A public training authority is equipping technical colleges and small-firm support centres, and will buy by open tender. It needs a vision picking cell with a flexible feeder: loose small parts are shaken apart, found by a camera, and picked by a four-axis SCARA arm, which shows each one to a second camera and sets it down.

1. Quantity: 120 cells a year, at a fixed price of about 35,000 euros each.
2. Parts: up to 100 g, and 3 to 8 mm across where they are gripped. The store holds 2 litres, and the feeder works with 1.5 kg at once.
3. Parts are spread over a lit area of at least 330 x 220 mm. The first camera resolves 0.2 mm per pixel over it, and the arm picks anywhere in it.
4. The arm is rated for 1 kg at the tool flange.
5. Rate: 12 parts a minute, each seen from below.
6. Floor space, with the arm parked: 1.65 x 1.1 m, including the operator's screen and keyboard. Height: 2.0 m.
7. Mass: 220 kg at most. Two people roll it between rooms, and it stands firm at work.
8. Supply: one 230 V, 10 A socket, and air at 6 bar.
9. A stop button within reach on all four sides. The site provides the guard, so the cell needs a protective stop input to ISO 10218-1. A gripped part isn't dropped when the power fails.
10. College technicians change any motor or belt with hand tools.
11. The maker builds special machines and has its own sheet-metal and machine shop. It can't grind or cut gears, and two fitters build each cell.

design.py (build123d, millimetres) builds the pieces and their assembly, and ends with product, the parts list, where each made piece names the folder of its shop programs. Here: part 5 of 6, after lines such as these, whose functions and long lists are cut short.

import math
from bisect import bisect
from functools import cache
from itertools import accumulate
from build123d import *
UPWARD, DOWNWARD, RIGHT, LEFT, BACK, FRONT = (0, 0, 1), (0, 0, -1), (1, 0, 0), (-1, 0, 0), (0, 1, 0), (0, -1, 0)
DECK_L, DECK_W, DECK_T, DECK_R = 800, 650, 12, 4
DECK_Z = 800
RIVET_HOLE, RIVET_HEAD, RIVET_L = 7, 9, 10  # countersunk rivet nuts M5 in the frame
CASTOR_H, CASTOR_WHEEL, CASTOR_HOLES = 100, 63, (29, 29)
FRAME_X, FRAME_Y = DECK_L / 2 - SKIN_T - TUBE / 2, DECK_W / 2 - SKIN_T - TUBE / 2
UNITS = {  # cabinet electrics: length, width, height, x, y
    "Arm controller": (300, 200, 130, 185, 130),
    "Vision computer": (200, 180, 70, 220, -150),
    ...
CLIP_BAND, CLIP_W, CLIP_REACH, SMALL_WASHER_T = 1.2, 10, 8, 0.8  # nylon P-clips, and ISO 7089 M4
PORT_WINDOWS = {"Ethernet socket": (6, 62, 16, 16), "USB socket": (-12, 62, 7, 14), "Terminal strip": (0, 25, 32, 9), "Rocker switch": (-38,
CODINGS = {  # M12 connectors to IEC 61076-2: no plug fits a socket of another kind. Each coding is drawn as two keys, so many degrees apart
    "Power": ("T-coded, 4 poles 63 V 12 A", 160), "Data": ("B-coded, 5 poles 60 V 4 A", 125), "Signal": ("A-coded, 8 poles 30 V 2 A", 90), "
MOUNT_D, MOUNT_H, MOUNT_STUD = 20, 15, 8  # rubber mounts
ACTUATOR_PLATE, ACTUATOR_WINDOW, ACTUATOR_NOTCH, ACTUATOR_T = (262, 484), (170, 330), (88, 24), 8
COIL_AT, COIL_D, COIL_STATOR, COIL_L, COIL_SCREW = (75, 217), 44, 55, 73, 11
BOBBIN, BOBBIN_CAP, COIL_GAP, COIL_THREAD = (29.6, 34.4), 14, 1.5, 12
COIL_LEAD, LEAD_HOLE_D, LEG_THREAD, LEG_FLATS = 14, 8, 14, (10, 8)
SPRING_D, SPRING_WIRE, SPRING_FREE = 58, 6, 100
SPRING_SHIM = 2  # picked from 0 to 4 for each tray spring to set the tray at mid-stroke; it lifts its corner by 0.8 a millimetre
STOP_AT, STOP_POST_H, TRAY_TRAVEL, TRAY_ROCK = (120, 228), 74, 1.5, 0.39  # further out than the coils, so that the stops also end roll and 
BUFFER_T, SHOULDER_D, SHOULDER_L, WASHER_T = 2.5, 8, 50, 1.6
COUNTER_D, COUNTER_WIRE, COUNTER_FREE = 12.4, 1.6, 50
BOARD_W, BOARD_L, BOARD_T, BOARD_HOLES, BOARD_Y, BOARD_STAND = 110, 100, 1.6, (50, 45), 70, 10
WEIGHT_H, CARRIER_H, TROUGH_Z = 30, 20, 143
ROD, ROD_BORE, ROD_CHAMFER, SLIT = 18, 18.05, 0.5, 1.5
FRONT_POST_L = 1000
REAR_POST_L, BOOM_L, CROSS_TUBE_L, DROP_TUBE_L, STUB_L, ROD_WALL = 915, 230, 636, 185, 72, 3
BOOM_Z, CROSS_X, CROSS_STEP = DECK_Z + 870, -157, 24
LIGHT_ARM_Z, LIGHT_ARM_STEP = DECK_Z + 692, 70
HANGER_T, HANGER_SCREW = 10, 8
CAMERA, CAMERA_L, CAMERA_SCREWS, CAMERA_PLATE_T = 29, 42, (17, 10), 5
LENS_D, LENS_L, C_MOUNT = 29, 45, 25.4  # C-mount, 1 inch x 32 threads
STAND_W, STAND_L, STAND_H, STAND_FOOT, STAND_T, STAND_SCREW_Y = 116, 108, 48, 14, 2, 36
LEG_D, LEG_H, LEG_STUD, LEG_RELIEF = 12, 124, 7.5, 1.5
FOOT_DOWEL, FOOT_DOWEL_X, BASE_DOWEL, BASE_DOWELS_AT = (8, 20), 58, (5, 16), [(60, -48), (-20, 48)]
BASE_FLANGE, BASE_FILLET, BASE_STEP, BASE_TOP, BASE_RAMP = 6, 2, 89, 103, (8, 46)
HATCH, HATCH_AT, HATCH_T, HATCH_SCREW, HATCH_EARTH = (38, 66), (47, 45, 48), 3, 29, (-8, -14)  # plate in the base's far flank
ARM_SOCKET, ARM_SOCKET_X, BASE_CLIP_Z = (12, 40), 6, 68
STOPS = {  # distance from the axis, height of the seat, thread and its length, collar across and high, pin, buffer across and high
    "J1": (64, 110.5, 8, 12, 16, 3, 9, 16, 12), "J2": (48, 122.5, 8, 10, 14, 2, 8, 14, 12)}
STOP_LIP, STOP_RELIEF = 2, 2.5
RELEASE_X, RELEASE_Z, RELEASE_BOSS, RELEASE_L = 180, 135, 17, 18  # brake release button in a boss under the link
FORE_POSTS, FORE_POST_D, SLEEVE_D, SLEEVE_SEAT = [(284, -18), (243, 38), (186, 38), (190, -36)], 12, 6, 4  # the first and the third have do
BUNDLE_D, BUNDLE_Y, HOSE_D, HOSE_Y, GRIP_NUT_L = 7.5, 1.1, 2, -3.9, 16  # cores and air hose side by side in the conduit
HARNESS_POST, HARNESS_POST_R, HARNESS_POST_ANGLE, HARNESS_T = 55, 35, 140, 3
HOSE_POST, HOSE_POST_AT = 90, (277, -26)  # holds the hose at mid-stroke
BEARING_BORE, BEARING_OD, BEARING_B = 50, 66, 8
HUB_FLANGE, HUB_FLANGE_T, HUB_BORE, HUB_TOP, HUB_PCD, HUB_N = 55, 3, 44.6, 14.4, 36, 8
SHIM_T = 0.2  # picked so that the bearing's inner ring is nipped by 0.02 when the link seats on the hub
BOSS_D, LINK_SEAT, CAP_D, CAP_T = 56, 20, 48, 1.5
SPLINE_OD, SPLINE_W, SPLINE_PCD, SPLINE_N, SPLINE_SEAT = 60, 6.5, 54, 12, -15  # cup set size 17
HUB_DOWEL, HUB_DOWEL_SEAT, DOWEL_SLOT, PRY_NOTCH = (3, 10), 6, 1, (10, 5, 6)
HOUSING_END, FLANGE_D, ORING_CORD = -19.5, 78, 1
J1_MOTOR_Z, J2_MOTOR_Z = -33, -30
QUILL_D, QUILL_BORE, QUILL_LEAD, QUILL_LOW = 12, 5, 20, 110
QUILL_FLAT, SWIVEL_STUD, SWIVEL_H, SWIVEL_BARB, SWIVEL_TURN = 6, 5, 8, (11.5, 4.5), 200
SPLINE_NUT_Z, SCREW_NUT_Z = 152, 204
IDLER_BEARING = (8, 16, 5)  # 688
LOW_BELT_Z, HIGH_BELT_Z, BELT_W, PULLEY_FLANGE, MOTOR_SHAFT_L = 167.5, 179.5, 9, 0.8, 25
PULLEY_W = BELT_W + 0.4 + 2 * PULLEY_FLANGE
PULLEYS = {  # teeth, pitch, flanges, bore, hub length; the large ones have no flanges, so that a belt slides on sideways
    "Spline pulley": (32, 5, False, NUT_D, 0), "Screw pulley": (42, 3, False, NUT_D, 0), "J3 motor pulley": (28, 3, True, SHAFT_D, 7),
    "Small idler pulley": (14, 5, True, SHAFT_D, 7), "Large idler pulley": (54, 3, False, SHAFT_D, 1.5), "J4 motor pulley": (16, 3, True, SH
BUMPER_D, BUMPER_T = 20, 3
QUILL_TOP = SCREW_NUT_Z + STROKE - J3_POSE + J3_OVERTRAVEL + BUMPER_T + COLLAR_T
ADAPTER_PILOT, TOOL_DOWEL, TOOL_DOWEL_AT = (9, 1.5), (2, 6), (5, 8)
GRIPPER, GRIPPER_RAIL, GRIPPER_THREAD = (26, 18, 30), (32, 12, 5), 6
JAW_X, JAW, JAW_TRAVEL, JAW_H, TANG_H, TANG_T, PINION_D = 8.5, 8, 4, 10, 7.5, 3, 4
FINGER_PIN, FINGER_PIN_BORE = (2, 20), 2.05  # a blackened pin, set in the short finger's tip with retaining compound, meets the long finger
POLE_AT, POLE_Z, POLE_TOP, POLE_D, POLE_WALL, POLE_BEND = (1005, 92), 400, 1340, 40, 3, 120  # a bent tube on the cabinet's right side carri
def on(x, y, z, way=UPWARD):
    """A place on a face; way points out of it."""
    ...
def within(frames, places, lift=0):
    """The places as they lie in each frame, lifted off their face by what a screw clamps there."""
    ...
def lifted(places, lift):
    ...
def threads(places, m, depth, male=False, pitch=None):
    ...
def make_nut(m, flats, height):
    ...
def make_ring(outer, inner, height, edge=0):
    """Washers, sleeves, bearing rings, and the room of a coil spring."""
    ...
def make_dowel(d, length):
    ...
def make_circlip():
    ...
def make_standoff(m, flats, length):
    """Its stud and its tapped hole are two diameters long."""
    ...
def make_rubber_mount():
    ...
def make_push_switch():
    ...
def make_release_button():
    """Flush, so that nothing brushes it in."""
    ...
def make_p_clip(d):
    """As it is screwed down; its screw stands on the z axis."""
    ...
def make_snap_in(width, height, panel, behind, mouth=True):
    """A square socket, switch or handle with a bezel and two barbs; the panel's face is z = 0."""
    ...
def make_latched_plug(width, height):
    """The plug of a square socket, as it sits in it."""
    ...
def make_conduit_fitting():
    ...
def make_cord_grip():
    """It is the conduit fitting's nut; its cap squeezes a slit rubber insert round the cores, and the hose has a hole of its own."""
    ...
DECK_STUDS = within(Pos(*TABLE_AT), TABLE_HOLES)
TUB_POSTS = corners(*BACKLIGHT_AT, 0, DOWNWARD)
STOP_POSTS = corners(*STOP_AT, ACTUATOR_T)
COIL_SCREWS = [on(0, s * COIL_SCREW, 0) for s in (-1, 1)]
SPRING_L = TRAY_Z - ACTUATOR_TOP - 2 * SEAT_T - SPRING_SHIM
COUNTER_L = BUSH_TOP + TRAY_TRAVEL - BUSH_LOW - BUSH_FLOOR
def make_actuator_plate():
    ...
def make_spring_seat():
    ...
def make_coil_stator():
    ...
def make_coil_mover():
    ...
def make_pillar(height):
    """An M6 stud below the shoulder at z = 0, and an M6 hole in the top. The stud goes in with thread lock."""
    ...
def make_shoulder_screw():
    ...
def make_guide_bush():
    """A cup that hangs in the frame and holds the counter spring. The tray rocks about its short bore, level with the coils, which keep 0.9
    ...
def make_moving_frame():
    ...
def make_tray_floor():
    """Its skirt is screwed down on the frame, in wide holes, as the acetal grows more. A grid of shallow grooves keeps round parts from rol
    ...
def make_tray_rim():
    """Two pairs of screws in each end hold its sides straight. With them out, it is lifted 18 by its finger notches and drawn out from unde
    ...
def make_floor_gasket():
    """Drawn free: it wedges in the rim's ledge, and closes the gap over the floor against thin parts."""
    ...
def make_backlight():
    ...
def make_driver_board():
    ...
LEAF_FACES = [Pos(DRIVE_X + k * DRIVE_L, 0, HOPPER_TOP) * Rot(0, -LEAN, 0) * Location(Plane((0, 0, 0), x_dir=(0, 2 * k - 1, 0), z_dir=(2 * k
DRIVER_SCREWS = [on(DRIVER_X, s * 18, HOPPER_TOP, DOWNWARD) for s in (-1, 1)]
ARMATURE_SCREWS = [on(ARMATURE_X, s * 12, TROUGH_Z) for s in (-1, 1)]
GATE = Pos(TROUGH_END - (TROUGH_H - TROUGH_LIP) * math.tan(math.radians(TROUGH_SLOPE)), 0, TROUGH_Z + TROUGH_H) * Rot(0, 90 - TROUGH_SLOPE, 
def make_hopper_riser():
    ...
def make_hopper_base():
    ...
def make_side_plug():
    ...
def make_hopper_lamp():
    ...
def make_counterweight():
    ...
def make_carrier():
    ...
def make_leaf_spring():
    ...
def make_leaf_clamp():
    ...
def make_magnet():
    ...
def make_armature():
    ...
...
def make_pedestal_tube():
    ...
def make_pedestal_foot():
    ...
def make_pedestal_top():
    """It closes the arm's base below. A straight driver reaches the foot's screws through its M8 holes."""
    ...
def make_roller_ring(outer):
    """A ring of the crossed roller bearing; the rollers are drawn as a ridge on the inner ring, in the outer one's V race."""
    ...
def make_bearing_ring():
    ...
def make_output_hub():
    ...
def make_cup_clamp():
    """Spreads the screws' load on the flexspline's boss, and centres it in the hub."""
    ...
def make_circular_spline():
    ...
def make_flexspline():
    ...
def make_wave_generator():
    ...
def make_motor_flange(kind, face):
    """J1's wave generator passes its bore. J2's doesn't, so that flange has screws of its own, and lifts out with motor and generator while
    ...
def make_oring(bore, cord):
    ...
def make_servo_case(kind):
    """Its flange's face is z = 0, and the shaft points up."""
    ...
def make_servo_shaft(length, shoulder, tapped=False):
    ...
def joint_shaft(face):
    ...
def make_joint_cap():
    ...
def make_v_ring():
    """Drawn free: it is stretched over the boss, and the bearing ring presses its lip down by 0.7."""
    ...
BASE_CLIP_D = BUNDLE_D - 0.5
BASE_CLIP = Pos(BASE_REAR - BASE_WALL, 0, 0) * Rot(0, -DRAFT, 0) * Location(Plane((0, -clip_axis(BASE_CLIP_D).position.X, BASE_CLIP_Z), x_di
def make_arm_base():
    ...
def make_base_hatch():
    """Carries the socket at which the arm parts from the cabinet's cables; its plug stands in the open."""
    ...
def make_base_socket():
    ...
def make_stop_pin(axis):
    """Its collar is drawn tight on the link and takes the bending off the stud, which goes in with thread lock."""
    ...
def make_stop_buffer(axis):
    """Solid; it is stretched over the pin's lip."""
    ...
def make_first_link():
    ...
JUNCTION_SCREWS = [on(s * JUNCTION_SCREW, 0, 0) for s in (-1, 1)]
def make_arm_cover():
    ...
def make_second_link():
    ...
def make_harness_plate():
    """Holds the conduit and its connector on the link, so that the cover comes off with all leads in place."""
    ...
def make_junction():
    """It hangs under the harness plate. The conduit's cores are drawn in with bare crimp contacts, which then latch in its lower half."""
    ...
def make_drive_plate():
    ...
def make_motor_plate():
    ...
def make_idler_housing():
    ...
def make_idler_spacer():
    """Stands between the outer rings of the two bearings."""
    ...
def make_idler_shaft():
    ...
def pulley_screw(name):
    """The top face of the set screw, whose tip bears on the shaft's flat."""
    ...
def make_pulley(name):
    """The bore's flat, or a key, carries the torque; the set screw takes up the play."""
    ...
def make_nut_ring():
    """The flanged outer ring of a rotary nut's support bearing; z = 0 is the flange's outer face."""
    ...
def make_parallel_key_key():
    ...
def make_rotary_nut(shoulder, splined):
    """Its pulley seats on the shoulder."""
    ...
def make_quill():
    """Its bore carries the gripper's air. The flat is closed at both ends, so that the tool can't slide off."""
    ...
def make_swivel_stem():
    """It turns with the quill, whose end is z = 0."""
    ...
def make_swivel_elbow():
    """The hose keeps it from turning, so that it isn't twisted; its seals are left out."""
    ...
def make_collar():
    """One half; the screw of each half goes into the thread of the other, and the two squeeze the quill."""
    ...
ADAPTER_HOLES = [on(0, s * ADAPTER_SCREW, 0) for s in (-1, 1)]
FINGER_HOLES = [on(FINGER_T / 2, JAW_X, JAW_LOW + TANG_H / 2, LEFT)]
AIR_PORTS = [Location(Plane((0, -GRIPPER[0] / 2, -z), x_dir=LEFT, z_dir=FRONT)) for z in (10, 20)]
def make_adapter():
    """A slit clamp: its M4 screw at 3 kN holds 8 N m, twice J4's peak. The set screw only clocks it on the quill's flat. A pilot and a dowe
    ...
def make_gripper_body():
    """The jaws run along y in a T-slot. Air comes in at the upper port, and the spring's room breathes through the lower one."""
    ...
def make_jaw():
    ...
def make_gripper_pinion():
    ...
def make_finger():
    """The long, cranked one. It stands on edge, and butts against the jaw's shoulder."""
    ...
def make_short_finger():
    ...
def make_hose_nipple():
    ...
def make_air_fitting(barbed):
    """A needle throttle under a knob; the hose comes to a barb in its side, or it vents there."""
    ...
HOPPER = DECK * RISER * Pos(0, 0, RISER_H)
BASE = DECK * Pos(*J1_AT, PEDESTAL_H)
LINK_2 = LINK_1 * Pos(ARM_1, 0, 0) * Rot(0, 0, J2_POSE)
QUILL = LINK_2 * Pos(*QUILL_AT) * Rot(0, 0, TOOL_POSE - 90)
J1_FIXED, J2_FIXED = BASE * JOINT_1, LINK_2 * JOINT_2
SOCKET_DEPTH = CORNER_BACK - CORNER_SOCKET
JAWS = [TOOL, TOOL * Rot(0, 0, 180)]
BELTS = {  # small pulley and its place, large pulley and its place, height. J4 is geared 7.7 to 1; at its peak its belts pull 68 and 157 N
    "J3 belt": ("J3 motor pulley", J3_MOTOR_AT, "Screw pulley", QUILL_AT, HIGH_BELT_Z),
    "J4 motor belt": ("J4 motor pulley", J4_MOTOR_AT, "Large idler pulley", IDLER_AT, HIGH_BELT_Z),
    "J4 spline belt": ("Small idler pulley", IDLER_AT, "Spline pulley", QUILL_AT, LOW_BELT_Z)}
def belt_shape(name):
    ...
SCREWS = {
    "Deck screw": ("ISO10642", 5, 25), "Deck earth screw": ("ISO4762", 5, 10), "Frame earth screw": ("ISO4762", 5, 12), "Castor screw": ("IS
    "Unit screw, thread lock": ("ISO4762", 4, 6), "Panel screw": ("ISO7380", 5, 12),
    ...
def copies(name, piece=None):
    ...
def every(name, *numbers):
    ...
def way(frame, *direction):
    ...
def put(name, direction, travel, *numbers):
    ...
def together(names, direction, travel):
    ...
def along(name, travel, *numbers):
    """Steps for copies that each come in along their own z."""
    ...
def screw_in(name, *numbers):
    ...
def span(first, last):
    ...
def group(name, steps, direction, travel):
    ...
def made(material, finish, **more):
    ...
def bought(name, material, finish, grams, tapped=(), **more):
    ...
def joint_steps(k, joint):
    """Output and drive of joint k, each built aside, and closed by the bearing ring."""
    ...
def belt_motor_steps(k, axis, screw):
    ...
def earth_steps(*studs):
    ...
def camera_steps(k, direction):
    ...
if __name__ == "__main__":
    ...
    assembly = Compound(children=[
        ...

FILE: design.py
        *copies("Rubber mount", make_rubber_mount()),  # Rubber mount
        *copies("Actuator plate", make_actuator_plate()),  # Actuator plate
        *copies("Lead grommet", make_ring(LEAD_HOLE_D + 0.3, 4, ACTUATOR_T)),  # Lead grommet
        *copies("Actuator plate screw, thread lock"),  # Actuator plate screw, thread lock
        *copies("Spring seat", make_spring_seat()),  # Spring seat
        *copies("Stator screw, thread lock"),  # Stator screw, thread lock
        *copies("Voice coil stator", make_coil_stator()),  # Voice coil stator
        *copies("Tray spring", make_ring(SPRING_D, SPRING_D - 2 * SPRING_WIRE, SPRING_L)),  # Tray spring
        *copies("Stop post", make_pillar(STOP_POST_H)),  # Stop post
        *copies("Tray buffer", make_ring(16, SHOULDER_D - 0.3, BUFFER_T)),  # Tray buffer
        *copies("Guide screw, thread lock", make_shoulder_screw()),  # Guide screw, thread lock
        *copies("Spring washer", make_ring(16, 8.4, WASHER_T)),  # Spring washer
        *copies("Counter spring", make_ring(COUNTER_D, COUNTER_D - 2 * COUNTER_WIRE, COUNTER_L)),  # Counter spring
        *copies("Pillar", make_pillar(LEG_H)),  # Pillar
        *copies("Backlight", make_backlight()),  # Backlight
        *copies("Pillar screw"),  # Pillar screw
        *copies("Board standoff", make_standoff(3, 5.5, BOARD_STAND)),  # Board standoff
        *copies("Driver board", make_driver_board()),  # Driver board
        *copies("Board screw"),  # Board screw
        *copies("Hopper riser", make_hopper_riser()),  # Hopper riser
        *copies("Riser screw"),  # Riser screw
        *copies("Hopper mount screw, thread lock"),  # Hopper mount screw, thread lock
        *copies("Hopper base", make_hopper_base()),  # Hopper base
        *copies("Hopper switch", make_push_switch()),  # Hopper switch
        *copies("Hopper side plug", make_side_plug()),  # Hopper side plug
        *copies("Hopper lamp", make_hopper_lamp()),  # Hopper lamp
        *copies("Counterweight", make_counterweight()),  # Counterweight
        *copies("Counterweight screw, thread lock"),  # Counterweight screw, thread lock
        *copies("Hopper driver", make_hopper_driver()),  # Hopper driver
        *copies("Hopper driver screw, thread lock"),  # Hopper driver screw, thread lock
        *copies("Hopper magnet", make_magnet()),  # Hopper magnet
        *copies("Magnet screw, thread lock"),  # Magnet screw, thread lock
        *copies("Leaf spring", make_leaf_spring()),  # Leaf spring
        *copies("Leaf clamp", make_leaf_clamp()),  # Leaf clamp
        *copies("Leaf screw, thread lock"),  # Leaf screw, thread lock
        *copies("Hopper cheek", make_hopper_cheek()),  # Hopper cheek
        *copies("Cheek screw, thread lock"),  # Cheek screw, thread lock
        *copies("Post foot", make_post_foot()),  # Post foot
        *copies("Foot screw"),  # Foot screw
        *copies("Foot clamp screw"),  # Foot clamp screw
        *copies("Front post", make_rod(FRONT_POST_L)),  # Front post
        *copies("Rear post", make_rod(REAR_POST_L)),  # Rear post
        *copies("Camera stub", make_rod(STUB_L, ROD_WALL)),  # Camera stub
        *copies("Corner clamp", make_corner_clamp()),  # Corner clamp
        *copies("Corner clamp screw"),  # Corner clamp screw
        *copies("Socket set screw"),  # Socket set screw
        *copies("Boom socket", make_boom_socket()),  # Boom socket
        *copies("Boom socket screw"),  # Boom socket screw
        *copies("Boom clamp screw"),  # Boom clamp screw
        *copies("Boom", make_rod(BOOM_L)),  # Boom
        *copies("Tie tube", make_rod(2 * (FRAME_Y - SOCKET_DEPTH), ROD_WALL)),  # Tie tube
        *copies("Cross rod", make_rod(CROSS_TUBE_L)),  # Cross rod
        *copies("Light tube", make_rod(CROSS_TUBE_L, ROD_WALL)),  # Light tube
        *copies("Drop tube", make_rod(DROP_TUBE_L, ROD_WALL)),  # Drop tube
        *copies("Cross clamp", make_cross_clamp(CROSS_STEP)),  # Cross clamp
        *copies("Light arm", make_cross_clamp(LIGHT_ARM_STEP)),  # Light arm
        *copies("Camera clamp", make_camera_clamp()),  # Camera clamp
        *copies("Clamp screw"),  # Clamp screw
        *copies("Top light frame", make_light_frame()),  # Top light frame
        *copies("Top light diffuser", make_light_diffuser()),  # Top light diffuser
        *copies("Light hanger", make_hanger()),  # Light hanger
        *copies("Hanger screw"),  # Hanger screw
        *copies("Hanger set screw"),  # Hanger set screw
        *copies("Camera plate", make_camera_plate()),  # Camera plate
        *copies("Camera plate screw"),  # Camera plate screw
        *copies("Camera", make_camera()),  # Camera
        *copies("Camera screw"),  # Camera screw
        *copies("Lens", make_lens()),  # Lens
        *copies("Cable tie", make_cable_tie()),  # Cable tie
        *copies("Ring stand", make_ring_stand()),  # Ring stand
        *copies("Ring stand screw"),  # Ring stand screw
        *copies("Ring light housing", make_ring_housing()),  # Ring light housing
        *copies("Ring light diffuser", make_ring_diffuser()),  # Ring light diffuser
        *copies("Ring light screw"),  # Ring light screw
        *copies("Table top", make_table_top()),  # Table top
        *copies("Monitor case", make_monitor_case()),  # Monitor case
        *copies("Monitor screen", make_monitor_screen()),  # Monitor screen
        *copies("Monitor bracket", make_monitor_bracket()),  # Monitor bracket
        *copies("Monitor screw"),  # Monitor screw
        *copies("Pole plate", make_pole_plate()),  # Pole plate
        *copies("Pole screw"),  # Pole screw
        *copies("Monitor pole", make_monitor_pole()),  # Monitor pole
        *copies("Pole cap", make_pole_cap()),  # Pole cap
        *copies("Pole cable tie", make_cable_tie(POLE_D, 3)),  # Pole cable tie
        *copies("Monitor arm", make_monitor_arm()),  # Monitor arm
        *copies("Monitor arm clamp screw"),  # Monitor arm clamp screw
        *copies("Keyboard shelf", make_keyboard_shelf()),  # Keyboard shelf
        *copies("Keyboard shelf screw"),  # Keyboard shelf screw
        *copies("Keyboard", make_keyboard()),  # Keyboard
        *copies("Pedestal foot", make_pedestal_foot()),  # Pedestal foot
        *copies("Pedestal tube", make_pedestal_tube()),  # Pedestal tube
        *copies("Pedestal top", make_pedestal_top()),  # Pedestal top
        *copies("Pedestal screw"),  # Pedestal screw
        *copies("Pedestal washer", make_ring(12, 6.4, WASHER_T)),  # Pedestal washer
        *copies("Pedestal dowel", make_dowel(*FOOT_DOWEL)),  # Pedestal dowel
        *copies("Base dowel", make_dowel(*BASE_DOWEL)),  # Base dowel
        *copies("Base screw"),  # Base screw
        *copies("Arm base", make_arm_base()),  # Arm base
        *copies("Conduit fitting", make_conduit_fitting()),  # Conduit fitting
        *copies("Base socket", make_base_socket()),  # Base socket
        *copies("Base hatch", make_base_hatch()),  # Base hatch
        *copies("Hatch screw"),  # Hatch screw
        *copies("Arm socket", make_snap_in(*ARM_SOCKET, HATCH_T, 10)),  # Arm socket
        *copies("Arm plug", make_latched_plug(*ARM_SOCKET)),  # Arm plug
        *copies("Arm earth screw"),  # Arm earth screw
        *copies("Harness clip", make_p_clip(BASE_CLIP_D)),  # Harness clip
        *copies("Harness clip screw"),  # Harness clip screw
        *copies("Clip washer", make_ring(9, 4.3, SMALL_WASHER_T)),  # Clip washer
        *copies("Harness clip nut", make_nut(4, 7, 5)),  # Harness clip nut
        *copies("J1 motor flange", make_motor_flange("200 W", J1_MOTOR_Z)),  # J1 motor flange
        *copies("J1 motor", make_servo_case("200 W")),  # J1 motor
        *copies("Roller bearing outer ring", make_roller_ring(True)),  # Roller bearing outer ring
        *copies("Bearing ring", make_bearing_ring()),  # Bearing ring
        *copies("Circular spline", make_circular_spline()),  # Circular spline
        *copies("Flange O-ring", make_oring(SPLINE_OD, ORING_CORD)),  # Flange O-ring
        *copies("J1 ring screw, thread lock"),  # J1 ring screw, thread lock
        *copies("Circular spline screw, thread lock"),  # Circular spline screw, thread lock
        *copies("J1 motor screw, thread lock"),  # J1 motor screw, thread lock
        *copies("Moving frame", make_moving_frame()),  # Moving frame
        *copies("Tray floor", make_tray_floor()),  # Tray floor
        *copies("Tray rim", make_tray_rim()),  # Tray rim
        *copies("Floor gasket", make_floor_gasket()),  # Floor gasket
        *copies("Floor screw, thread lock"),  # Floor screw, thread lock
        *copies("Rim washer", make_ring(9, 4.3, SMALL_WASHER_T)),  # Rim washer
        *copies("Rim screw, thread lock"),  # Rim screw, thread lock
        *copies("Guide bush", make_guide_bush()),  # Guide bush
        *copies("Bush circlip", make_circlip()),  # Bush circlip
        *copies("Spring shim", make_ring(SPRING_D, SPRING_D - 2 * SPRING_WIRE, SPRING_SHIM)),  # Spring shim
        *copies("Mover screw, thread lock"),  # Mover screw, thread lock
        *copies("Voice coil mover", make_coil_mover()),  # Voice coil mover
        *copies("Carrier", make_carrier()),  # Carrier
        *copies("Hopper armature", make_armature()),  # Hopper armature
        *copies("Armature screw, thread lock"),  # Armature screw, thread lock
        *copies("Trough", make_trough()),  # Trough
        *copies("Trough bracket", make_trough_bracket()),  # Trough bracket
        *copies("Trough screw, thread lock"),  # Trough screw, thread lock
        *copies("Gate", make_gate()),  # Gate
        *copies("Gate screw"),  # Gate screw
        *copies("Gate nut", make_nut(3, 5.5, 4)),  # Gate nut

        *copies("J1 motor shaft", joint_shaft(J1_MOTOR_Z)),  # J1 motor shaft
        *copies("Wave generator", make_wave_generator()),  # Wave generator
        *copies("Generator washer", make_ring(12, 4.3, 1)),  # Generator washer
        *copies("Generator screw, thread lock"),  # Generator screw, thread lock
        *copies("First link", make_first_link()),  # First link
        *copies("Output hub", make_output_hub()),  # Output hub
        *copies("Flexspline", make_flexspline()),  # Flexspline
        *copies("Cup clamp", make_cup_clamp()),  # Cup clamp
        *copies("Roller bearing inner ring", make_roller_ring(False)),  # Roller bearing inner ring
        *copies("Bearing shim", make_ring(BOSS_D, BEARING_BORE + 0.1, SHIM_T)),  # Bearing shim
        *copies("Cup screw, thread lock"),  # Cup screw, thread lock
        *copies("Hub screw, thread lock"),  # Hub screw, thread lock
        *copies("Hub dowel", make_dowel(*HUB_DOWEL)),  # Hub dowel
        *copies("Joint cap", make_joint_cap()),  # Joint cap
        *copies("V-ring", make_v_ring()),  # V-ring
        *copies("J1 stop pin", make_stop_pin("J1")),  # J1 stop pin
        *copies("J1 stop buffer", make_stop_buffer("J1")),  # J1 stop buffer
        *copies("J2 stop pin", make_stop_pin("J2")),  # J2 stop pin
        *copies("J2 stop buffer", make_stop_buffer("J2")),  # J2 stop buffer
        *copies("J2 motor shaft", joint_shaft(J2_MOTOR_Z)),  # J2 motor shaft
        *copies("Second link", make_second_link()),  # Second link
        *copies("Arm cover", make_arm_cover()),  # Arm cover
        *copies("Cover screw"),  # Cover screw
        *copies("Cord grip", make_cord_grip()),  # Cord grip
        *copies("Harness plate", make_harness_plate()),  # Harness plate
        *copies("Harness post", make_standoff(4, 7, HARNESS_POST)),  # Harness post
        *copies("Harness plate screw, thread lock"),  # Harness plate screw, thread lock
        *copies("Harness connector", make_junction()),  # Harness connector
        *copies("Connector screw, thread lock"),  # Connector screw, thread lock
        *copies("Brake release button", make_release_button()),  # Brake release button
        *copies("Hose post", make_standoff(4, 7, HOSE_POST)),  # Hose post
        *copies("Hose clip", make_p_clip(HOSE_D)),  # Hose clip
        *copies("Hose clip screw, thread lock"),  # Hose clip screw, thread lock
        *copies("J2 motor flange", make_motor_flange("100 W", J2_MOTOR_Z)),  # J2 motor flange
        *copies("J2 motor", make_servo_case("100 W")),  # J2 motor
        *copies("J2 motor screw, thread lock"),  # J2 motor screw, thread lock
        *copies("J2 ring screw, thread lock"),  # J2 ring screw, thread lock
        *copies("J2 flange screw, thread lock"),  # J2 flange screw, thread lock
        *copies("Spline nut ring", make_nut_ring()),  # Spline nut ring
        *copies("Screw nut ring", make_nut_ring()),  # Screw nut ring
        *copies("Nut ring screw, thread lock"),  # Nut ring screw, thread lock
        *copies("Drive plate", make_drive_plate()),  # Drive plate
        *copies("Drive plate screw, thread lock"),  # Drive plate screw, thread lock
        *copies("Dowel sleeve", make_ring(SLEEVE_D, 4.3, 2 * SLEEVE_SEAT - 1, 0.3)),  # Dowel sleeve
        *copies("Motor plate", make_motor_plate()),  # Motor plate
        *copies("Tension screw, thread lock"),  # Tension screw, thread lock
        *copies("J3 motor", make_servo_case("100 W braked")),  # J3 motor
        *copies("J4 motor", make_servo_case("100 W")),  # J4 motor
        *copies("Belt motor screw, thread lock"),  # Belt motor screw, thread lock
        *copies("Idler housing", make_idler_housing()),  # Idler housing
        *copies("Idler spacer", make_idler_spacer()),  # Idler spacer
        *copies("Idler bearing outer ring", make_ring(IDLER_BEARING[1], 10.7, IDLER_BEARING[2])),  # Idler bearing outer ring
        *copies("J3 belt", belt_shape("J3 belt")),  # J3 belt
        *copies("J4 motor belt", belt_shape("J4 motor belt")),  # J4 motor belt
        *copies("J4 spline belt", belt_shape("J4 spline belt")),  # J4 spline belt
        *copies("Spline nut", make_rotary_nut(LOW_BELT_Z - SPLINE_NUT_Z, True)),  # Spline nut
        *copies("Spline pulley", make_pulley("Spline pulley")),  # Spline pulley
        *copies("Pulley key", make_parallel_key_key()),  # Pulley key
        *copies("Pulley set screw, thread lock"),  # Pulley set screw, thread lock
        *copies("Screw nut", make_rotary_nut(SCREW_NUT_Z - HIGH_BELT_Z - PULLEY_W, False)),  # Screw nut
        *copies("Screw pulley", make_pulley("Screw pulley")),  # Screw pulley
        *copies("J3 motor shaft", make_servo_shaft(MOTOR_SHAFT_L, 3)),  # J3 motor shaft
        *copies("J3 motor pulley", make_pulley("J3 motor pulley")),  # J3 motor pulley
        *copies("J4 motor shaft", make_servo_shaft(MOTOR_SHAFT_L, 3)),  # J4 motor shaft
        *copies("J4 motor pulley", make_pulley("J4 motor pulley")),  # J4 motor pulley
        *copies("Idler shaft", make_idler_shaft()),  # Idler shaft
        *copies("Idler bearing inner ring", make_ring(10.6, IDLER_BEARING[0], IDLER_BEARING[2], 0.2)),  # Idler bearing inner ring
        *copies("Large idler pulley", make_pulley("Large idler pulley")),  # Large idler pulley
        *copies("Small idler pulley", make_pulley("Small idler pulley")),  # Small idler pulley
        *copies("Quill", make_quill()),  # Quill
        *copies("Stop collar", make_collar()),  # Stop collar
        *copies("Collar screw, thread lock"),  # Collar screw, thread lock
        *copies("Quill buffer", make_ring(BUMPER_D, QUILL_D - 0.3, BUMPER_T)),  # Quill buffer
        *copies("Tool adapter", make_adapter()),  # Tool adapter
        *copies("Adapter set screw, thread lock"),  # Adapter set screw, thread lock
        *copies("Adapter clamp screw"),  # Adapter clamp screw
        *copies("Quill O-ring", make_oring(6, 1.5)),  # Quill O-ring
        *copies("Tool dowel", make_dowel(*TOOL_DOWEL)),  # Tool dowel
        *copies("Swivel stem", make_swivel_stem()),  # Swivel stem
        *copies("Swivel elbow", make_swivel_elbow()),  # Swivel elbow
        *copies("Gripper body", make_gripper_body()),  # Gripper body
        *copies("Gripper screw, thread lock"),  # Gripper screw, thread lock
        *copies("Speed controller", make_air_fitting(True)),  # Speed controller
        *copies("Exhaust throttle", make_air_fitting(False)),  # Exhaust throttle
        *copies("Hose nipple", make_hose_nipple()),  # Hose nipple
        *copies("Gripper pinion", make_gripper_pinion()),  # Gripper pinion
        *copies("Gripper jaw", make_jaw()),  # Gripper jaw
        *copies("Finger", make_finger()),  # Finger
        *copies("Short finger", make_short_finger()),  # Short finger
        *copies("Finger pin", make_dowel(*FINGER_PIN)),  # Finger pin
        *copies("Finger screw, thread lock"),  # Finger screw, thread lock
    ])

    ALUMINIUM, CAST, STEEL, STAINLESS, BENDING = "aluminium 6061-T6", "aluminium A356", "mild steel S235", "stainless steel 304", "aluminium 5052-H32"
    DARK, BLACK, WHITE, ANODISED = "#4a4b4f paint", "#1d1d1f paint", "#e6e6e6 paint", "#1f1f21 anodised"
    REDUCER = "strain wave reducer size 17, cup type with D bore, 50 to 1, 16 N m rated, 34 N m peak"
    ROLLER_BEARING = "crossed roller bearing 50 x 66 x 8, sealed, 5.1 kN"
    BALL_SCREW, BALL_SPLINE = "ball screw spline 12 x 20, hollow, ends made to order (M6 hole, flat), with rotary ball screw nut and support bearing", "rotary ball spline nut 12 with support bearing"
    MOTORS = {"J1": ("AC servo motor 200 W, 60 square, 0.64 N m, with absolute encoder and shaft seal, shaft made to order: 8 x 18 with flat, shoulder and M4 hole", 800),
              "J2": ("AC servo motor 100 W, 40 square, 0.32 N m, with absolute encoder and shaft seal, shaft made to order: 8 x 15 with flat, shoulder and M4 hole", 400),
              "J3": ("AC servo motor 100 W, 40 square, 0.32 N m, with absolute encoder and spring-applied brake 0.32 N m", 700), "J4": ("AC servo motor 100 W, 40 square, 0.32 N m, with absolute encoder", 400)}
    VOICE_COIL, MAGNET_UNIT = "voice coil actuator 44 x 73, 1.5 side clearance, 24 V, 25 N, 75 N peak", "vibrator electromagnet with armature, 24 V 60 W, 40 N"
    GRIPPER_UNIT, TOP_LIGHT = "parallel gripper air cylinder with rack and pinion, bore 12, 8 mm stroke, spring return, two side ports M5", "LED panel light 434 x 334 with viewing hole, 24 V 40 W"
    RING_LIGHT, MONITOR_UNIT = "LED ring light 120, 24 V 10 W", "monitor 18.5 inch, VESA 75"
    SWIVEL_UNIT = "swivel banjo elbow M6 with gasket, shaft seals and a barb for 2 mm hose, 8 bar, 500 rpm"
    STUD = threads([on(0, 0, -LEG_RELIEF)], 6, LEG_STUD - LEG_RELIEF, True)
    pieces = {
        **{name: {"bought": f"{standard} M{m}x{length}", "finish": "blackened steel" if "lamp screw" in name else "zinc steel"} for name, (standard, m, length) in SCREWS.items()},
        **{name: made(STEEL, DARK) for name in ("Frame leg", "Long rail", "Short rail", "Mullion", "Castor plate", "Shelf", "Front panel", "Side panel", "Pole panel", "Rear panel", "Pole plate", "Monitor pole", "Hopper riser", "Ring stand")},
        "Deck": made(STEEL, DARK, threads=threads(DECK_STUDS, 6, DECK_T)),
        **{name: made(STEEL, BLACK) for name in ("Pedestal foot", "Pedestal tube", "Pedestal top")},
        **{name: made(STAINLESS, "chrome") for name in ("Front post", "Rear post", "Camera stub", "Boom", "Tie tube", "Cross rod", "Light tube", "Drop tube")},
        **{name: made(ALUMINIUM, ANODISED) for name in ("Post foot", "Corner clamp", "Boom socket", "Cross clamp", "Light arm", "Camera clamp", "Light hanger", "Camera plate", "Table top", "Moving frame", "Carrier", "Tool adapter")},
        **{name: made(ALUMINIUM, "aluminium") for name in ("Spring seat", "Hopper base", "J1 motor flange", "J2 motor flange", "Drive plate", "Idler housing", "Idler spacer")},
        **{name: made(CAST, WHITE) for name in ("Arm base", "First link", "Second link")},
        **{name: made(STAINLESS, "stainless steel") for name in ("Trough", "Trough bracket", "Gate", "Hopper cheek", "Finger", "Short finger", "Stop collar")},
        **{name: made(STEEL, "zinc steel") for name in ("Counterweight", "Leaf clamp", "Motor plate", "Base hatch", "Harness plate")},
        **{name: made("steel C45", "blackened steel") for name in ("Output hub", "Cup clamp", "Bearing ring", "Idler shaft")},
        **{name: made(BENDING, "#d4d4d6 paint") for name in ("Monitor bracket", "Keyboard shelf")},
        **{name: made(BENDING, "aluminium") for name in ("Feeder shell", "Connector plate")},
        **{name: made("stainless steel 303", "stainless steel", threads=STUD) for name in ("Pillar", "Stop post")},
        **{name: made("spring steel", "blackened steel") for name in ("Tray spring", "Counter spring")}, "Leaf spring": made("spring steel", "blackened steel", flexible=True),
        **{f"{axis} stop pin": made("alloy steel 42CrMo4", "zinc steel", threads=threads([on(0, 0, -STOP_RELIEF)], m, length - STOP_RELIEF, True)) for axis, (_, _, m, length, *_) in STOPS.items()},
        "Feeder base": made(ALUMINIUM, ANODISED),
        "Actuator plate": made(ALUMINIUM, "aluminium", threads=threads(STOP_POSTS, 6, ACTUATOR_T)),
        "Tray rim": made("acetal (POM)", "black plastic"), "Tray floor": made("acetal (POM)", "white plastic"), "Guide bush": made("acetal (POM)", "white plastic"),
        "Arm cover": made("ABS", "#e6e6e6 plastic"), "Driver board": made("FR4", "green plastic"),
    }
    for name, piece in pieces.items():
        if "bought" not in piece:
            piece["folder"] = name.lower().replace(" ", "_")
    pieces |= {
        "Castor": bought("swivel castor 63 with levelling foot, plate 76 x 76, 250 kg", "aluminium", "#d4d4d6 paint", 750),
        "Rivet nut": bought("blind rivet nut M5, countersunk head, sheet 1.5-4, steel", "steel", "zinc steel", 1.6, threads([on(0, 0, 5.5 - RIVET_L)], 5, 5.5), set=True),
        "Earth nut": {"bought": "ISO4032 M5"}, "Gate nut": {"bought": "ISO10511 M3"}, "Harness clip nut": {"bought": "ISO10511 M4"}, "Rim washer": {"bought": "ISO7089 M4"}, "Clip washer": {"bought": "ISO7089 M4"}, "Clinch nut": {"bought": "CLINCH M3"},
        "Arm controller": bought("four-axis robot controller 230 V 800 W with servo drivers, safe stop 1, safe torque off and dynamic brake", "steel", "light grey paint", 5500),
        "Vision computer": bought("fanless vision computer 24 V 65 W with six Ethernet ports", "aluminium", "black paint", 2600),
        "Power supply": bought("cased supply unit 230 V to 24 V, 25 A, 600 W, plug-in terminals", "aluminium", "aluminium", 1200),
        "Light controller": bought("two-channel light controller 24 V 96 W with trigger inputs and Ethernet", "steel", "black paint", 500),
        "Safety block": bought("breaker 10 A, four 24 V branch fuses, two-channel safety controller with inputs for four stop buttons, a guard and an enabling switch, monitored reset and delayed outputs, and contactors on a rail",
                               "plastic", "light grey plastic", 1500),
        "Gripper valve": bought("bistable 3/2 solenoid valve with two coils 24 V 1 W, and a check valve at its inlet", "aluminium", "aluminium", 110),
        "Recessed handle": bought("recessed handle 90 x 60", "ABS", "black plastic", 35),
        "Emergency stop button": bought("emergency stop mushroom button, latching, two opening contacts, M22 thread", "plastic", "red plastic", 60, threads([on(0, 0, 0)], 22, 12, True, 1)),
        "Main switch": bought("main switch 22 mm, two poles, 230 V 16 A", "plastic", "black plastic", 70, threads([on(0, 0, 0)], 22, 12, True, 1)),
        "Reset button": bought("push button 22 mm, momentary, one closing contact", "plastic", "blue plastic", 35, threads([on(0, 0, 0)], 22, 12, True, 1)),
        "Switch nut": bought("panel nut M22 x 1", "plastic", "black plastic", 3, threads([on(0, 0, 5)], 22, 5, pitch=1)),
        "Cord gland": bought("cord gland M20 x 1.5 with strain relief, for a 9 mm cord", "PA6", "black plastic", 10, threads([on(0, 0, 0)], 20, 12, True, 1.5)),
        "Gland nut": bought("gland nut M20 x 1.5", "PA6", "black plastic", 2, threads([on(0, 0, 6)], 20, 6, pitch=1.5)),
        "Grommet": bought("rubber grommet 22 x 28 x 2", "rubber", "black rubber", 4), "Lead grommet": bought("rubber sleeve grommet 4 x 8 x 6", "rubber", "black rubber", 0.3),
        "Cable entry": bought("split rubber cable entry 92 x 22 for four cables", "rubber", "black rubber", 30), "Arm cable entry": bought("split rubber cable entry 92 x 22 for two cables and a hose", "rubber", "black rubber", 29),
        "Deck grommet": bought("rubber cable plug 4 x 14 x 12", "rubber", "black rubber", 2.5),
        "Camera window": bought("coated glass window 64 x 2", "glass", "clear", 16),
        **{f"{kind} socket": bought(f"M12 panel socket, {coding}", "brass", "nickel", 14, threads([on(0, 0, 0)], 12, 8, True) + threads([on(0, 0, 10)], 12, 7.5, True)) for kind, (coding, _) in CODINGS.items()},
        **{f"{kind} plug": bought(f"straight M12 cable plug, {CODINGS[kind][0]}", "plastic", "black plastic", 12, threads([on(0, 0, 10)], 12, 7)) for kind in ("Power", "Data", "Signal")},
        "Socket nut": {"bought": "ISO4035 M12x1"}, "Ethernet plug": bought("RJ45 cable plug with boot", "plastic", "grey plastic", 6),
        "Socket cap": bought("screw cap for an unused M12 socket", "plastic", "black plastic", 1, threads([on(0, 0, 10)], 12, 7)),
        "Ethernet socket": bought("RJ45 panel socket with Ethernet to serial bridge, 5 V", "plastic", "nickel", 5), "USB socket": bought("USB panel socket", "plastic", "nickel", 3),
        "Terminal strip": bought("pluggable terminal strip, 8 poles", "plastic", "green plastic", 6), "Rocker switch": bought("rocker switch 24 V 16 A", "plastic", "black plastic", 5),
        "Signal lamp": bought("snap-in signal lamp 4 mm, LED 2 V", "plastic", "green plastic", 0.5),
        "Hopper switch": bought("latching push switch M12, 24 V 6 A", "brass", "nickel", 9, threads([on(0, 0, 0)], 12, 8, True)),
        "Hopper side plug": bought("slotted screw plug M12 x 1", "brass", "nickel", 11, threads([on(0, 0, 0)], 12, 8, True)), "Hopper lamp": bought("flanged signal lamp 4 mm, LED 2 V", "plastic", "green plastic", 0.3),
        "Spring shim": bought("shim ring 46 x 58 x 2, steel, from a set in steps of 0.2", "steel", "bright steel", 15),
        "Bush circlip": bought("shaft circlip DIN 471 18 x 1.2, groove 17 x 1.3", "spring steel", "blackened steel", 1.1),
        "Floor gasket": bought("foam rubber strip 4 x 2, EPDM, joined to a ring", "foam", "black rubber", 1.5),
        "Rubber mount": bought("rubber buffer mount 20 x 15 M6, stud 8 mm and tapped hole", "steel", "black rubber", 16, threads([on(0, 0, MOUNT_H + MOUNT_STUD)], 6, MOUNT_STUD, True) + threads([on(0, 0, 0, DOWNWARD)], 6, 9)),
        "Voice coil stator": bought(VOICE_COIL, "steel", "nickel", 480, threads(within(Rot(0, 180, 0), COIL_SCREWS), 4, COIL_THREAD)),
        "Voice coil mover": bought(VOICE_COIL, "copper", "copper", 90, threads(lifted(COIL_SCREWS, COIL_L), 4, COIL_THREAD)),
        "Tray buffer": bought("polyurethane buffer washer 8 x 16 x 2.5", "rubber", "black rubber", 0.5),
        "Guide screw, thread lock": bought("shoulder screw 8 x 50, M6", "alloy steel", "blackened steel", 27, threads([on(0, 0, 0)], 6, 10, True)), "Spring washer": {"bought": "ISO7089 M8"},
        "Backlight": bought("LED backlight in a metal case, 248 x 372, 24 V 30 W", "aluminium", "white plastic", 940, threads(TUB_POSTS, 6, LEG_STUD + 1)),
        "Board standoff": bought("hexagon standoff M3 x 10, male and female", "brass", "brass", 2, threads([on(0, 0, 0)], 3, 6, True) + threads([on(0, 0, BOARD_STAND)], 3, 6)),
        "Hopper driver": bought("vibrator driver 24 V 100 W with RS485", "aluminium", "grey paint", 280, threads(DRIVER_SCREWS, 4, 8)),
        "Hopper magnet": bought(MAGNET_UNIT, "steel", "black paint", 340), "Hopper armature": bought(MAGNET_UNIT, "steel", "zinc steel", 95, threads(lifted(ARMATURE_SCREWS, -CARRIER_H), 4, 8)),
        "Top light frame": bought(TOP_LIGHT, "aluminium", ANODISED, 1400, threads(within(HANGERS, HANGER_HOLES, -HANGER_T), 3, 7)), "Top light diffuser": bought(TOP_LIGHT, "acrylic", "white plastic", 470),
        "Ring light housing": bought(RING_LIGHT, "aluminium", ANODISED, 240, threads(lifted(RING_SCREWS, STAND_H), 3, 7)), "Ring light diffuser": bought(RING_LIGHT, "acrylic", "white plastic", 18),
        "Camera": bought("camera 12 megapixel, 1/1.7 inch sensor, C-mount, 29 x 29 x 42, Ethernet", "aluminium", "black paint", 68, threads(lifted(PLATE_TO_CAMERA, -CAMERA_PLATE_T), 3, 4) + threads([LENS_SEAT], C_MOUNT, 4, pitch=0.794)),
        "Lens": bought("C-mount lens 6 mm", "aluminium", ANODISED, 60, threads([on(0, 0, 0)], C_MOUNT, 3.5, True, 0.794)),
        "Cable tie": bought("cable tie 3 x 100", "PA6", "black plastic", 0.3, flexible=True),
        "Monitor case": bought(MONITOR_UNIT, "ABS", "#2c2c2e plastic", 1900, threads(VESA_HOLES, 4, 8)), "Monitor screen": bought(MONITOR_UNIT, "glass", "#dfe2e6 plastic", 250),
        "Monitor arm": bought("monitor arm 260 long with tilt head, VESA 75, and a clamp for a 40 mm pole, for 12 kg", "aluminium", "#d4d4d6 paint", 900, threads([SWING_CLAMP * Pos(0, 0, -10 - SLIT / 2)], 6, 10 - SLIT / 2)),
        "Pole cap": bought("ribbed tube plug 40", "TPE", "black plastic", 4), "Pole cable tie": bought("cable tie 3 x 200", "PA6", "black plastic", 0.5, flexible=True),
        "Finger pin": bought("hardened dowel pin ISO 8734 2 m6 x 20, blackened", "bearing steel", "blackened steel", 0.5),
        "Keyboard": bought("compact wireless keyboard", "ABS", "dark grey plastic", 400),
        "Conduit fitting": bought("swivel conduit fitting M16 x 1.5 for 13 mm conduit", "PA6", "black plastic", 10, threads([on(0, 0, 0)], 16, 8, True)),
        "Cord grip": bought("cord grip with female thread M16 x 1.5 and a slit two-hole insert", "PA6", "black plastic", 4, threads([on(0, 0, 6)], 16, 6)),
        **{name: bought(f"moulded P-clip for a {d:g} mm lead, with an M4 hole", "PA6", "black plastic", 0.7) for name, d in (("Harness clip", BASE_CLIP_D), ("Hose clip", HOSE_D))},
        "Brake release button": bought("panel push button 12 mm, momentary, flush, 2 A, with a diode in its lead", "stainless steel", "stainless steel", 8, threads([on(0, 0, 0)], 12, 12, True)),
        "Base socket": bought("round user socket M16 with cap", "PA6", "black plastic", 18, threads([on(0, 0, 0)], 16, 8, True)),
        "Arm socket": bought("keyed snap-in panel socket, 36 poles 250 V 5 A and one air contact", "plastic", "black plastic", 12),
        "Arm plug": bought("keyed latching plug, 36 poles 250 V 5 A and one air contact", "plastic", "black plastic", 18),
        "Harness connector": bought("keyed latching connector pair, 30 poles 250 V 5 A, with two M3 inserts", "plastic", "white plastic", 9, threads(JUNCTION_SCREWS, 3, 6)),
        **{name: bought(f"hexagon standoff M4 x {length}, male and female", "steel", "zinc steel", grams, threads([on(0, 0, 0)], 4, 8, True) + threads([on(0, 0, length)], 4, 8))
           for name, length, grams in (("Harness post", HARNESS_POST, 18), ("Hose post", HOSE_POST, 30))},
        **{name: {"bought": f"ISO2338 {d}x{length}"} for name, (d, length) in (("Pedestal dowel", FOOT_DOWEL), ("Base dowel", BASE_DOWEL), ("Hub dowel", HUB_DOWEL), ("Tool dowel", TOOL_DOWEL))}, "Pedestal washer": {"bought": "ISO7089 M6"},
        "Dowel sleeve": bought("hollow dowel 6 m6 x 4.3 x 7", "steel", "ground steel", 0.7), "Pulley key": bought("parallel key DIN6885 A 4 x 4 x 10, steel C45", "steel C45", "bright steel", 1.15),
        "Quill buffer": bought("polyurethane buffer washer 12 x 20 x 3", "rubber", "black rubber", 0.7),
        "Encoder battery": bought("encoder battery pack 3.6 V", "plastic", "blue plastic", 10),
        **{f"{axis} motor": bought(name, "aluminium", "black paint", grams - 35) for axis, (name, grams) in MOTORS.items()},
        **{f"{axis} motor shaft": bought(MOTORS[axis][0], "steel", "bright steel", 35, threads([on(0, 0, SPLINE_SEAT - 0.2 - face)], 4, 8) if face else ())
           for axis, face in (("J1", J1_MOTOR_Z), ("J2", J2_MOTOR_Z), ("J3", 0), ("J4", 0))},
        "Circular spline": bought(REDUCER, "cast iron", "grey steel", 75), "Flexspline": bought(REDUCER, "alloy steel", "bright steel", 30), "Wave generator": bought(REDUCER, "bearing steel", "bright steel", 45),
        "Roller bearing outer ring": bought(ROLLER_BEARING, "bearing steel", "ground steel", 42), "Roller bearing inner ring": bought(ROLLER_BEARING, "bearing steel", "ground steel", 43),
        "Flange O-ring": {"bought": "ORING 60x1"}, "Quill O-ring": {"bought": "ORING 6x1.5"}, "Generator washer": bought("large washer ISO7093 M4, 12 x 1, zinc steel", "mild steel", "zinc steel", 0.8),
        "Bearing shim": bought("precision shim ring 50 x 56 x 0.2, from a set in steps of 0.02", "steel", "bright steel", 0.8),
        "Joint cap": bought("ribbed plug 48", "TPE", "#e6e6e6 plastic", 4), "V-ring": bought("V-ring seal 56", "rubber", "black rubber", 2),
        **{f"{axis} stop buffer": bought(f"polyurethane buffer ring {pin} x {d} x {height}, 92 Shore A", "rubber", "#e6e6e6 plastic", round(d * d * height / 1350, 1)) for axis, (*_, pin, d, height) in STOPS.items()},
        "Quill": bought(BALL_SCREW, "bearing steel", "ground steel", 170, threads([on(0, 0, QUILL_TOP)], 6, SWIVEL_STUD + 2)),
        "Screw nut": bought(BALL_SCREW, "bearing steel", "ground steel", 95), "Screw nut ring": bought(BALL_SCREW, "bearing steel", "ground steel", 75),
        "Spline nut": bought(BALL_SPLINE, "bearing steel", "ground steel", 95), "Spline nut ring": bought(BALL_SPLINE, "bearing steel", "ground steel", 75),
        "Idler bearing outer ring": {"bought": "BEARING 688"}, "Idler bearing inner ring": {"bought": "BEARING 688"},
        **{name: bought(f"{'flanged' if flanged else 'plain'} timing pulley HTD {pitch}M, {teeth} teeth, {BELT_W} wide, bored {bore} H7 with {'flat' if hub else 'keyway'}, one M3 hole", "aluminium", "aluminium",
                        round(5 + (teeth * pitch) ** 2 / 550 - (0 if hub else 14)), threads([pulley_screw(name)], 3, 3.4))
           for name, (teeth, pitch, flanged, bore, hub) in PULLEYS.items()},
        **{name: bought(f"timing belt {kind}, endless, {length} long", "rubber", "black rubber", 4, flexible=True)
           for name, kind, length in (("J3 belt", "HTD 3M, 9 wide", 213), ("J4 motor belt", "HTD 3M, 9 wide", 201), ("J4 spline belt", "HTD 5M, 9 wide", 285))},
        "Gripper body": bought(GRIPPER_UNIT, "aluminium", "aluminium", 50, threads(ADAPTER_HOLES, 3, GRIPPER_THREAD) + threads(AIR_PORTS, 5, 4)), "Gripper jaw": bought(GRIPPER_UNIT, "steel", "blackened steel", 4, threads(FINGER_HOLES, 3, TANG_T)),
        "Hose nipple": bought("barb fitting M3 with gasket, for 2 mm hose", "brass", "nickel", 0.6, threads([on(0, 0, 0)], 3, 3, True)),
        "Swivel stem": bought(SWIVEL_UNIT, "stainless steel", "stainless steel", 2.3, threads([on(0, 0, 0)], 6, SWIVEL_STUD, True)), "Swivel elbow": bought(SWIVEL_UNIT, "brass", "nickel", 1.7),
        **{name: bought(kind, "brass", "nickel", 4, threads([on(0, 0, 0)], 5, 3.5, True))
           for name, kind in (("Speed controller", "elbow speed controller M5 with a barb for 2 mm hose"), ("Exhaust throttle", "exhaust throttle M5 with silencer"))},
        "Gripper pinion": bought(GRIPPER_UNIT, "steel", "bright steel", 0.3),
    }

    cabinet = [
        {"put": every("Frame leg")}, *[put("Long rail", (0, s, 0), 50, k, k + 2) for k, s in ((1, -1), (2, 1))], *[put("Short rail", (s, 0, 0), 50, k, k + 2) for k, s in ((1, -1), (2, 1))],
        put("Mullion", RIGHT, 50), put("Castor plate", DOWNWARD, 20), *along("Rivet nut", RIVET_L + 1), put("Castor", DOWNWARD, 20), *along("Castor screw", CASTOR_H + 10), put("Shelf", LEFT, DECK_L), *screw_in("Shelf screw"),
        *earth_steps(1, 2), *screw_in("Frame earth screw"), *[put(name, UPWARD, DECK_Z) for name in UNITS], *screw_in("Unit screw, thread lock")]
    actuators = [  # built upside down on the frame, each mover in the open and held by its two screws
        {"put": ["Moving frame-1"]}, put("Guide bush", UPWARD, 50), put("Bush circlip", DOWNWARD, 35), put("Spring seat", DOWNWARD, 20, 5, 6, 7, 8),
        *[together(every("Voice coil stator", k) + every("Voice coil mover", k), DOWNWARD, 20) for k in span(1, 4)], *screw_in("Mover screw, thread lock"),
        put("Tray spring", DOWNWARD, 110), put("Spring shim", DOWNWARD, 30), put("Spring seat", DOWNWARD, 20, 1, 2, 3, 4),
        *group("actuator plate", [{"put": ["Actuator plate-1"]}, put("Lead grommet", UPWARD, 10), put("Stop post", UPWARD, 20), put("Tray buffer", UPWARD, 20)], DOWNWARD, 90),
        put("Counter spring", UPWARD, 50), put("Spring washer", UPWARD, 10), put("Guide screw, thread lock", UPWARD, 70), *screw_in("Stator screw, thread lock")]
    connectors = [
        {"put": ["Connector plate-1"]}, *along("Power socket", 12, 1), *along("Data socket", 12, 1), *along("Signal socket", 12, 1, 2, 3), *along("Socket nut", 10, *span(1, 5)),
        *[put(name, BACK, 15) for name in (*PORT_WINDOWS, "Signal lamp")]]
    feeder = [
        {"put": ["Feeder base-1"]}, put("Rubber mount", UPWARD, 60, 1, 2, 3, 4), put("Board standoff", UPWARD, 60), put("Driver board", UPWARD, 60), *screw_in("Board screw"),
        *group("shell", [{"put": ["Feeder shell-1"]}, *along("Clinch nut", 5)], UPWARD, 110), *group("actuators", actuators, UPWARD, 130), *screw_in("Actuator plate screw, thread lock"),
        *group("connectors", connectors, BACK, 20), *screw_in("Connector plate screw"),
        *group("backlight", [{"put": ["Backlight-1"]}, put("Pillar", DOWNWARD, 20, 1, 2, 3, 4)], UPWARD, 160), *screw_in("Pillar screw", 1, 2, 3, 4)]
    leaves = [step for k, face in enumerate(within(HOPPER, LEAF_FACES), 1) for step in (put("Leaf spring", way(face, 0, 0, 1), 10, k), put("Leaf clamp", way(face, 0, 0, 1), 10, k, k + 2))]
    drive = [
        {"put": ["Counterweight-1"]}, put("Hopper magnet", UPWARD, 20), *screw_in("Magnet screw, thread lock"),
        *group("carrier", [{"put": ["Carrier-1"]}, put("Hopper armature", DOWNWARD, 10), *screw_in("Armature screw, thread lock")], UPWARD, 30), *leaves, *screw_in("Leaf screw, thread lock"),
        put("Hopper cheek", way(HOPPER, 0, 1, 0), 10, 1), put("Hopper cheek", way(HOPPER, 0, -1, 0), 10, 2), *screw_in("Cheek screw, thread lock")]
    hopper = [
        {"put": ["Hopper base-1"]}, *group("hopper drive", drive, UPWARD, 20), *screw_in("Counterweight screw, thread lock"), put("Hopper driver", UPWARD, 90), *screw_in("Hopper driver screw, thread lock"),
        *along("Power socket", 12, 2), *along("Data socket", 12, 2, 3, 4), *along("Signal socket", 12, 4), *along("Hopper switch", 12), *along("Hopper side plug", 12), *along("Hopper lamp", 15),
        *group("trough", [{"put": ["Trough-1"]}, put("Trough bracket", DOWNWARD, 10)], UPWARD, 30), *screw_in("Trough screw, thread lock"), put("Gate", way(HOPPER * GATE, 0, 0, 1), 30), *screw_in("Gate screw"),
        *[{"put": every("Gate nut", k, k + 1), "path": [way(HOPPER, 0, side * 8, 0), way(HOPPER, -100, 0, 0), (0, 0, 90)]} for k, side in ((1, 1), (3, -1))],
        put("Rubber mount", DOWNWARD, 12, 5, 6, 7, 8), put("Hopper riser", DOWNWARD, 10), *screw_in("Hopper mount screw, thread lock")]
    idler_shaft = [
        {"put": ["Idler shaft-1"]}, together(["Idler bearing outer ring-2", "Idler bearing inner ring-2"], DOWNWARD, 65), put("Idler spacer", DOWNWARD, 60),
        together(["Idler bearing outer ring-1", "Idler bearing inner ring-1"], DOWNWARD, 45)]
    idler = [{"put": ["Idler housing-1"]}, *group("idler shaft", idler_shaft, UPWARD, 70)]
    drive_plate = [
        {"put": ["Drive plate-1"]}, together(["Quill-1", "Screw nut-1", "Screw nut ring-1"], UPWARD, 100), *screw_in("Nut ring screw, thread lock", 5, 6, 7, 8),
        put("Pulley key", way(LINK_2, -1, 0, 0), 5, 2), put("Screw pulley", DOWNWARD, 95), *screw_in("Pulley set screw, thread lock", 2), *group("idler", idler, UPWARD, 45), *screw_in("Tension screw, thread lock", 5, 6),
        put("Large idler pulley", DOWNWARD, 40), *along("Pulley set screw, thread lock", 25, 5), put("Small idler pulley", DOWNWARD, 25), *screw_in("Pulley set screw, thread lock", 6),
        *belt_motor_steps(1, "J3", 3), *belt_motor_steps(2, "J4", 4), put("Encoder battery", UPWARD, 20),
        put("Hose post", UPWARD, 12), put("Hose clip", UPWARD, 5), put("Clip washer", UPWARD, 5, 2), *screw_in("Hose clip screw, thread lock"),
        *[{"put": every(name), "in_place": "wound"} for name in BELTS]]  # each is hooked over its small pulley and slides on the large one, slack in the slots; the idler is tensioned first, then the motors
    gripper = [
        {"put": ["Gripper body-1", "Gripper pinion-1", *every("Gripper jaw")]}, *along("Speed controller", 6), *along("Exhaust throttle", 6), put("Finger", way(JAWS[1], -1, 0, 0), 10),
        *group("short finger", [{"put": ["Short finger-1"]}, put("Finger pin", DOWNWARD, 10)], way(JAWS[0], -1, 0, 0), 10), *screw_in("Finger screw, thread lock"),
        *group("adapter", [{"put": ["Tool adapter-1"]}, put("Tool dowel", DOWNWARD, 8), *along("Hose nipple", 5), put("Quill O-ring", UPWARD, 20)], UPWARD, 10), *screw_in("Gripper screw, thread lock")]
    second_link = [
        {"put": ["Second link-1"]}, *along("Brake release button", RELEASE_L + 2), *joint_steps(2, J2_FIXED), *screw_in("J2 flange screw, thread lock"),
        together(["Spline nut-1", "Spline nut ring-1"], DOWNWARD, 40), *screw_in("Nut ring screw, thread lock", 1, 2, 3, 4),
        put("Pulley key", way(QUILL, -1, 0, 0), 5, 1), put("Spline pulley", UPWARD, 20), *screw_in("Pulley set screw, thread lock", 1), put("Dowel sleeve", UPWARD, 10), *screw_in("Arm earth screw", 2),
        *group("drive plate", drive_plate, UPWARD, 100), *screw_in("Drive plate screw, thread lock"), put("Quill buffer", DOWNWARD, 45, 1), put("Quill buffer", UPWARD, 20, 2),
        put("Stop collar", way(QUILL, 0, 1, 0), 12, 1, 3), put("Stop collar", way(QUILL, 0, -1, 0), 12, 2, 4), *screw_in("Collar screw, thread lock"),
        together(["Swivel stem-1", "Swivel elbow-1"], UPWARD, 10),
        *group("first link", [{"put": ["First link-1"]}, put("V-ring", UPWARD, 20), *[step for axis in STOPS for name in ("pin", "buffer") for step in along(f"{axis} stop {name}", 20)]], DOWNWARD, 40),
        *screw_in("Hub screw, thread lock", *span(HUB_N + 1, 2 * HUB_N)), *along("Joint cap", 10, 2),
        put("Harness post", UPWARD, 20),
        *group("harness", [{"put": ["Harness plate-1"]}, *along("Conduit fitting", 12, 2), *along("Cord grip", 10), put("Harness connector", DOWNWARD, 10), *screw_in("Connector screw, thread lock")], UPWARD, 40),
        *screw_in("Harness plate screw, thread lock"), put("Arm cover", UPWARD, 230),
        *screw_in("Cover screw"), *group("gripper", gripper, DOWNWARD, 20), *screw_in("Adapter set screw, thread lock"), *screw_in("Adapter clamp screw")]
    arm = [
        {"put": ["Arm base-1"]}, *along("Conduit fitting", 12, 1), *along("Base socket", 12), *screw_in("Harness clip screw"),
        *[{"put": [f"{name}-1"], "path": [way(BASE * BASE_CLIP, 0, 0, 14), (0, 0, -BASE_TOP)]} for name in ("Harness clip", "Clip washer", "Harness clip nut")], *joint_steps(1, J1_FIXED),
        *group("hatch", [{"put": ["Base hatch-1"]}, *along("Arm socket", 15), *screw_in("Arm earth screw", 1)], BACK, 15), *screw_in("Hatch screw")]

    top_light = [
        {"put": ["Top light frame-1", "Top light diffuser-1"]}, *along("Light hanger", 10), *screw_in("Hanger screw"), put("Light tube", FRONT, 650), *screw_in("Hanger set screw"),
        put("Light arm", FRONT, 40, 1), put("Light arm", BACK, 40, 2), *screw_in("Clamp screw", 8, 10)]
    booms = [
        {"put": ["Tie tube-1"]}, put("Corner clamp", FRONT, 40, 1), put("Corner clamp", BACK, 40, 2), *screw_in("Socket set screw"),
        put("Boom socket", RIGHT, 10), *screw_in("Boom socket screw"), put("Boom", RIGHT, 40), *screw_in("Boom clamp screw"), put("Cross clamp", RIGHT, 60, 1, 2),
        *group("camera mast", [{"put": ["Cross clamp-3"]}, put("Drop tube", DOWNWARD, 40), *camera_steps(1, DOWNWARD)], UPWARD, 20), put("Cross rod", FRONT, 650), *screw_in("Clamp screw", *span(1, 6)),
        {"put": every("Cable tie"), "in_place": "tied"}]
    deck = [
        {"put": ["Deck-1"]}, *screw_in("Deck earth screw"), *[put(name, UPWARD, 20) for name in ("Cable entry", "Arm cable entry", "Deck grommet", "Camera window", "Pedestal dowel")],
        *group("feeder", feeder, UPWARD, 20), *screw_in("Feeder screw"), put("Post foot", DOWNWARD, 20, 3), *screw_in("Foot screw", *span(9, 12)), put("Camera stub", DOWNWARD, 50),
        *screw_in("Foot clamp screw", 3), *camera_steps(2, DOWNWARD)]
    monitor = [
        {"put": ["Monitor bracket-1"]}, put("Keyboard shelf", UPWARD, 20), *screw_in("Keyboard shelf screw"), together(["Monitor case-1", "Monitor screen-1"], way(STATION * SCREEN, 0, -1, 0), 30),
        put("Monitor arm", way(STATION * SCREEN, 0, 1, 0), 20), *screw_in("Monitor screw")]
    TRAY_WAY = [(0, 0, 18), (0, -100, 0), (0, 0, 60)]
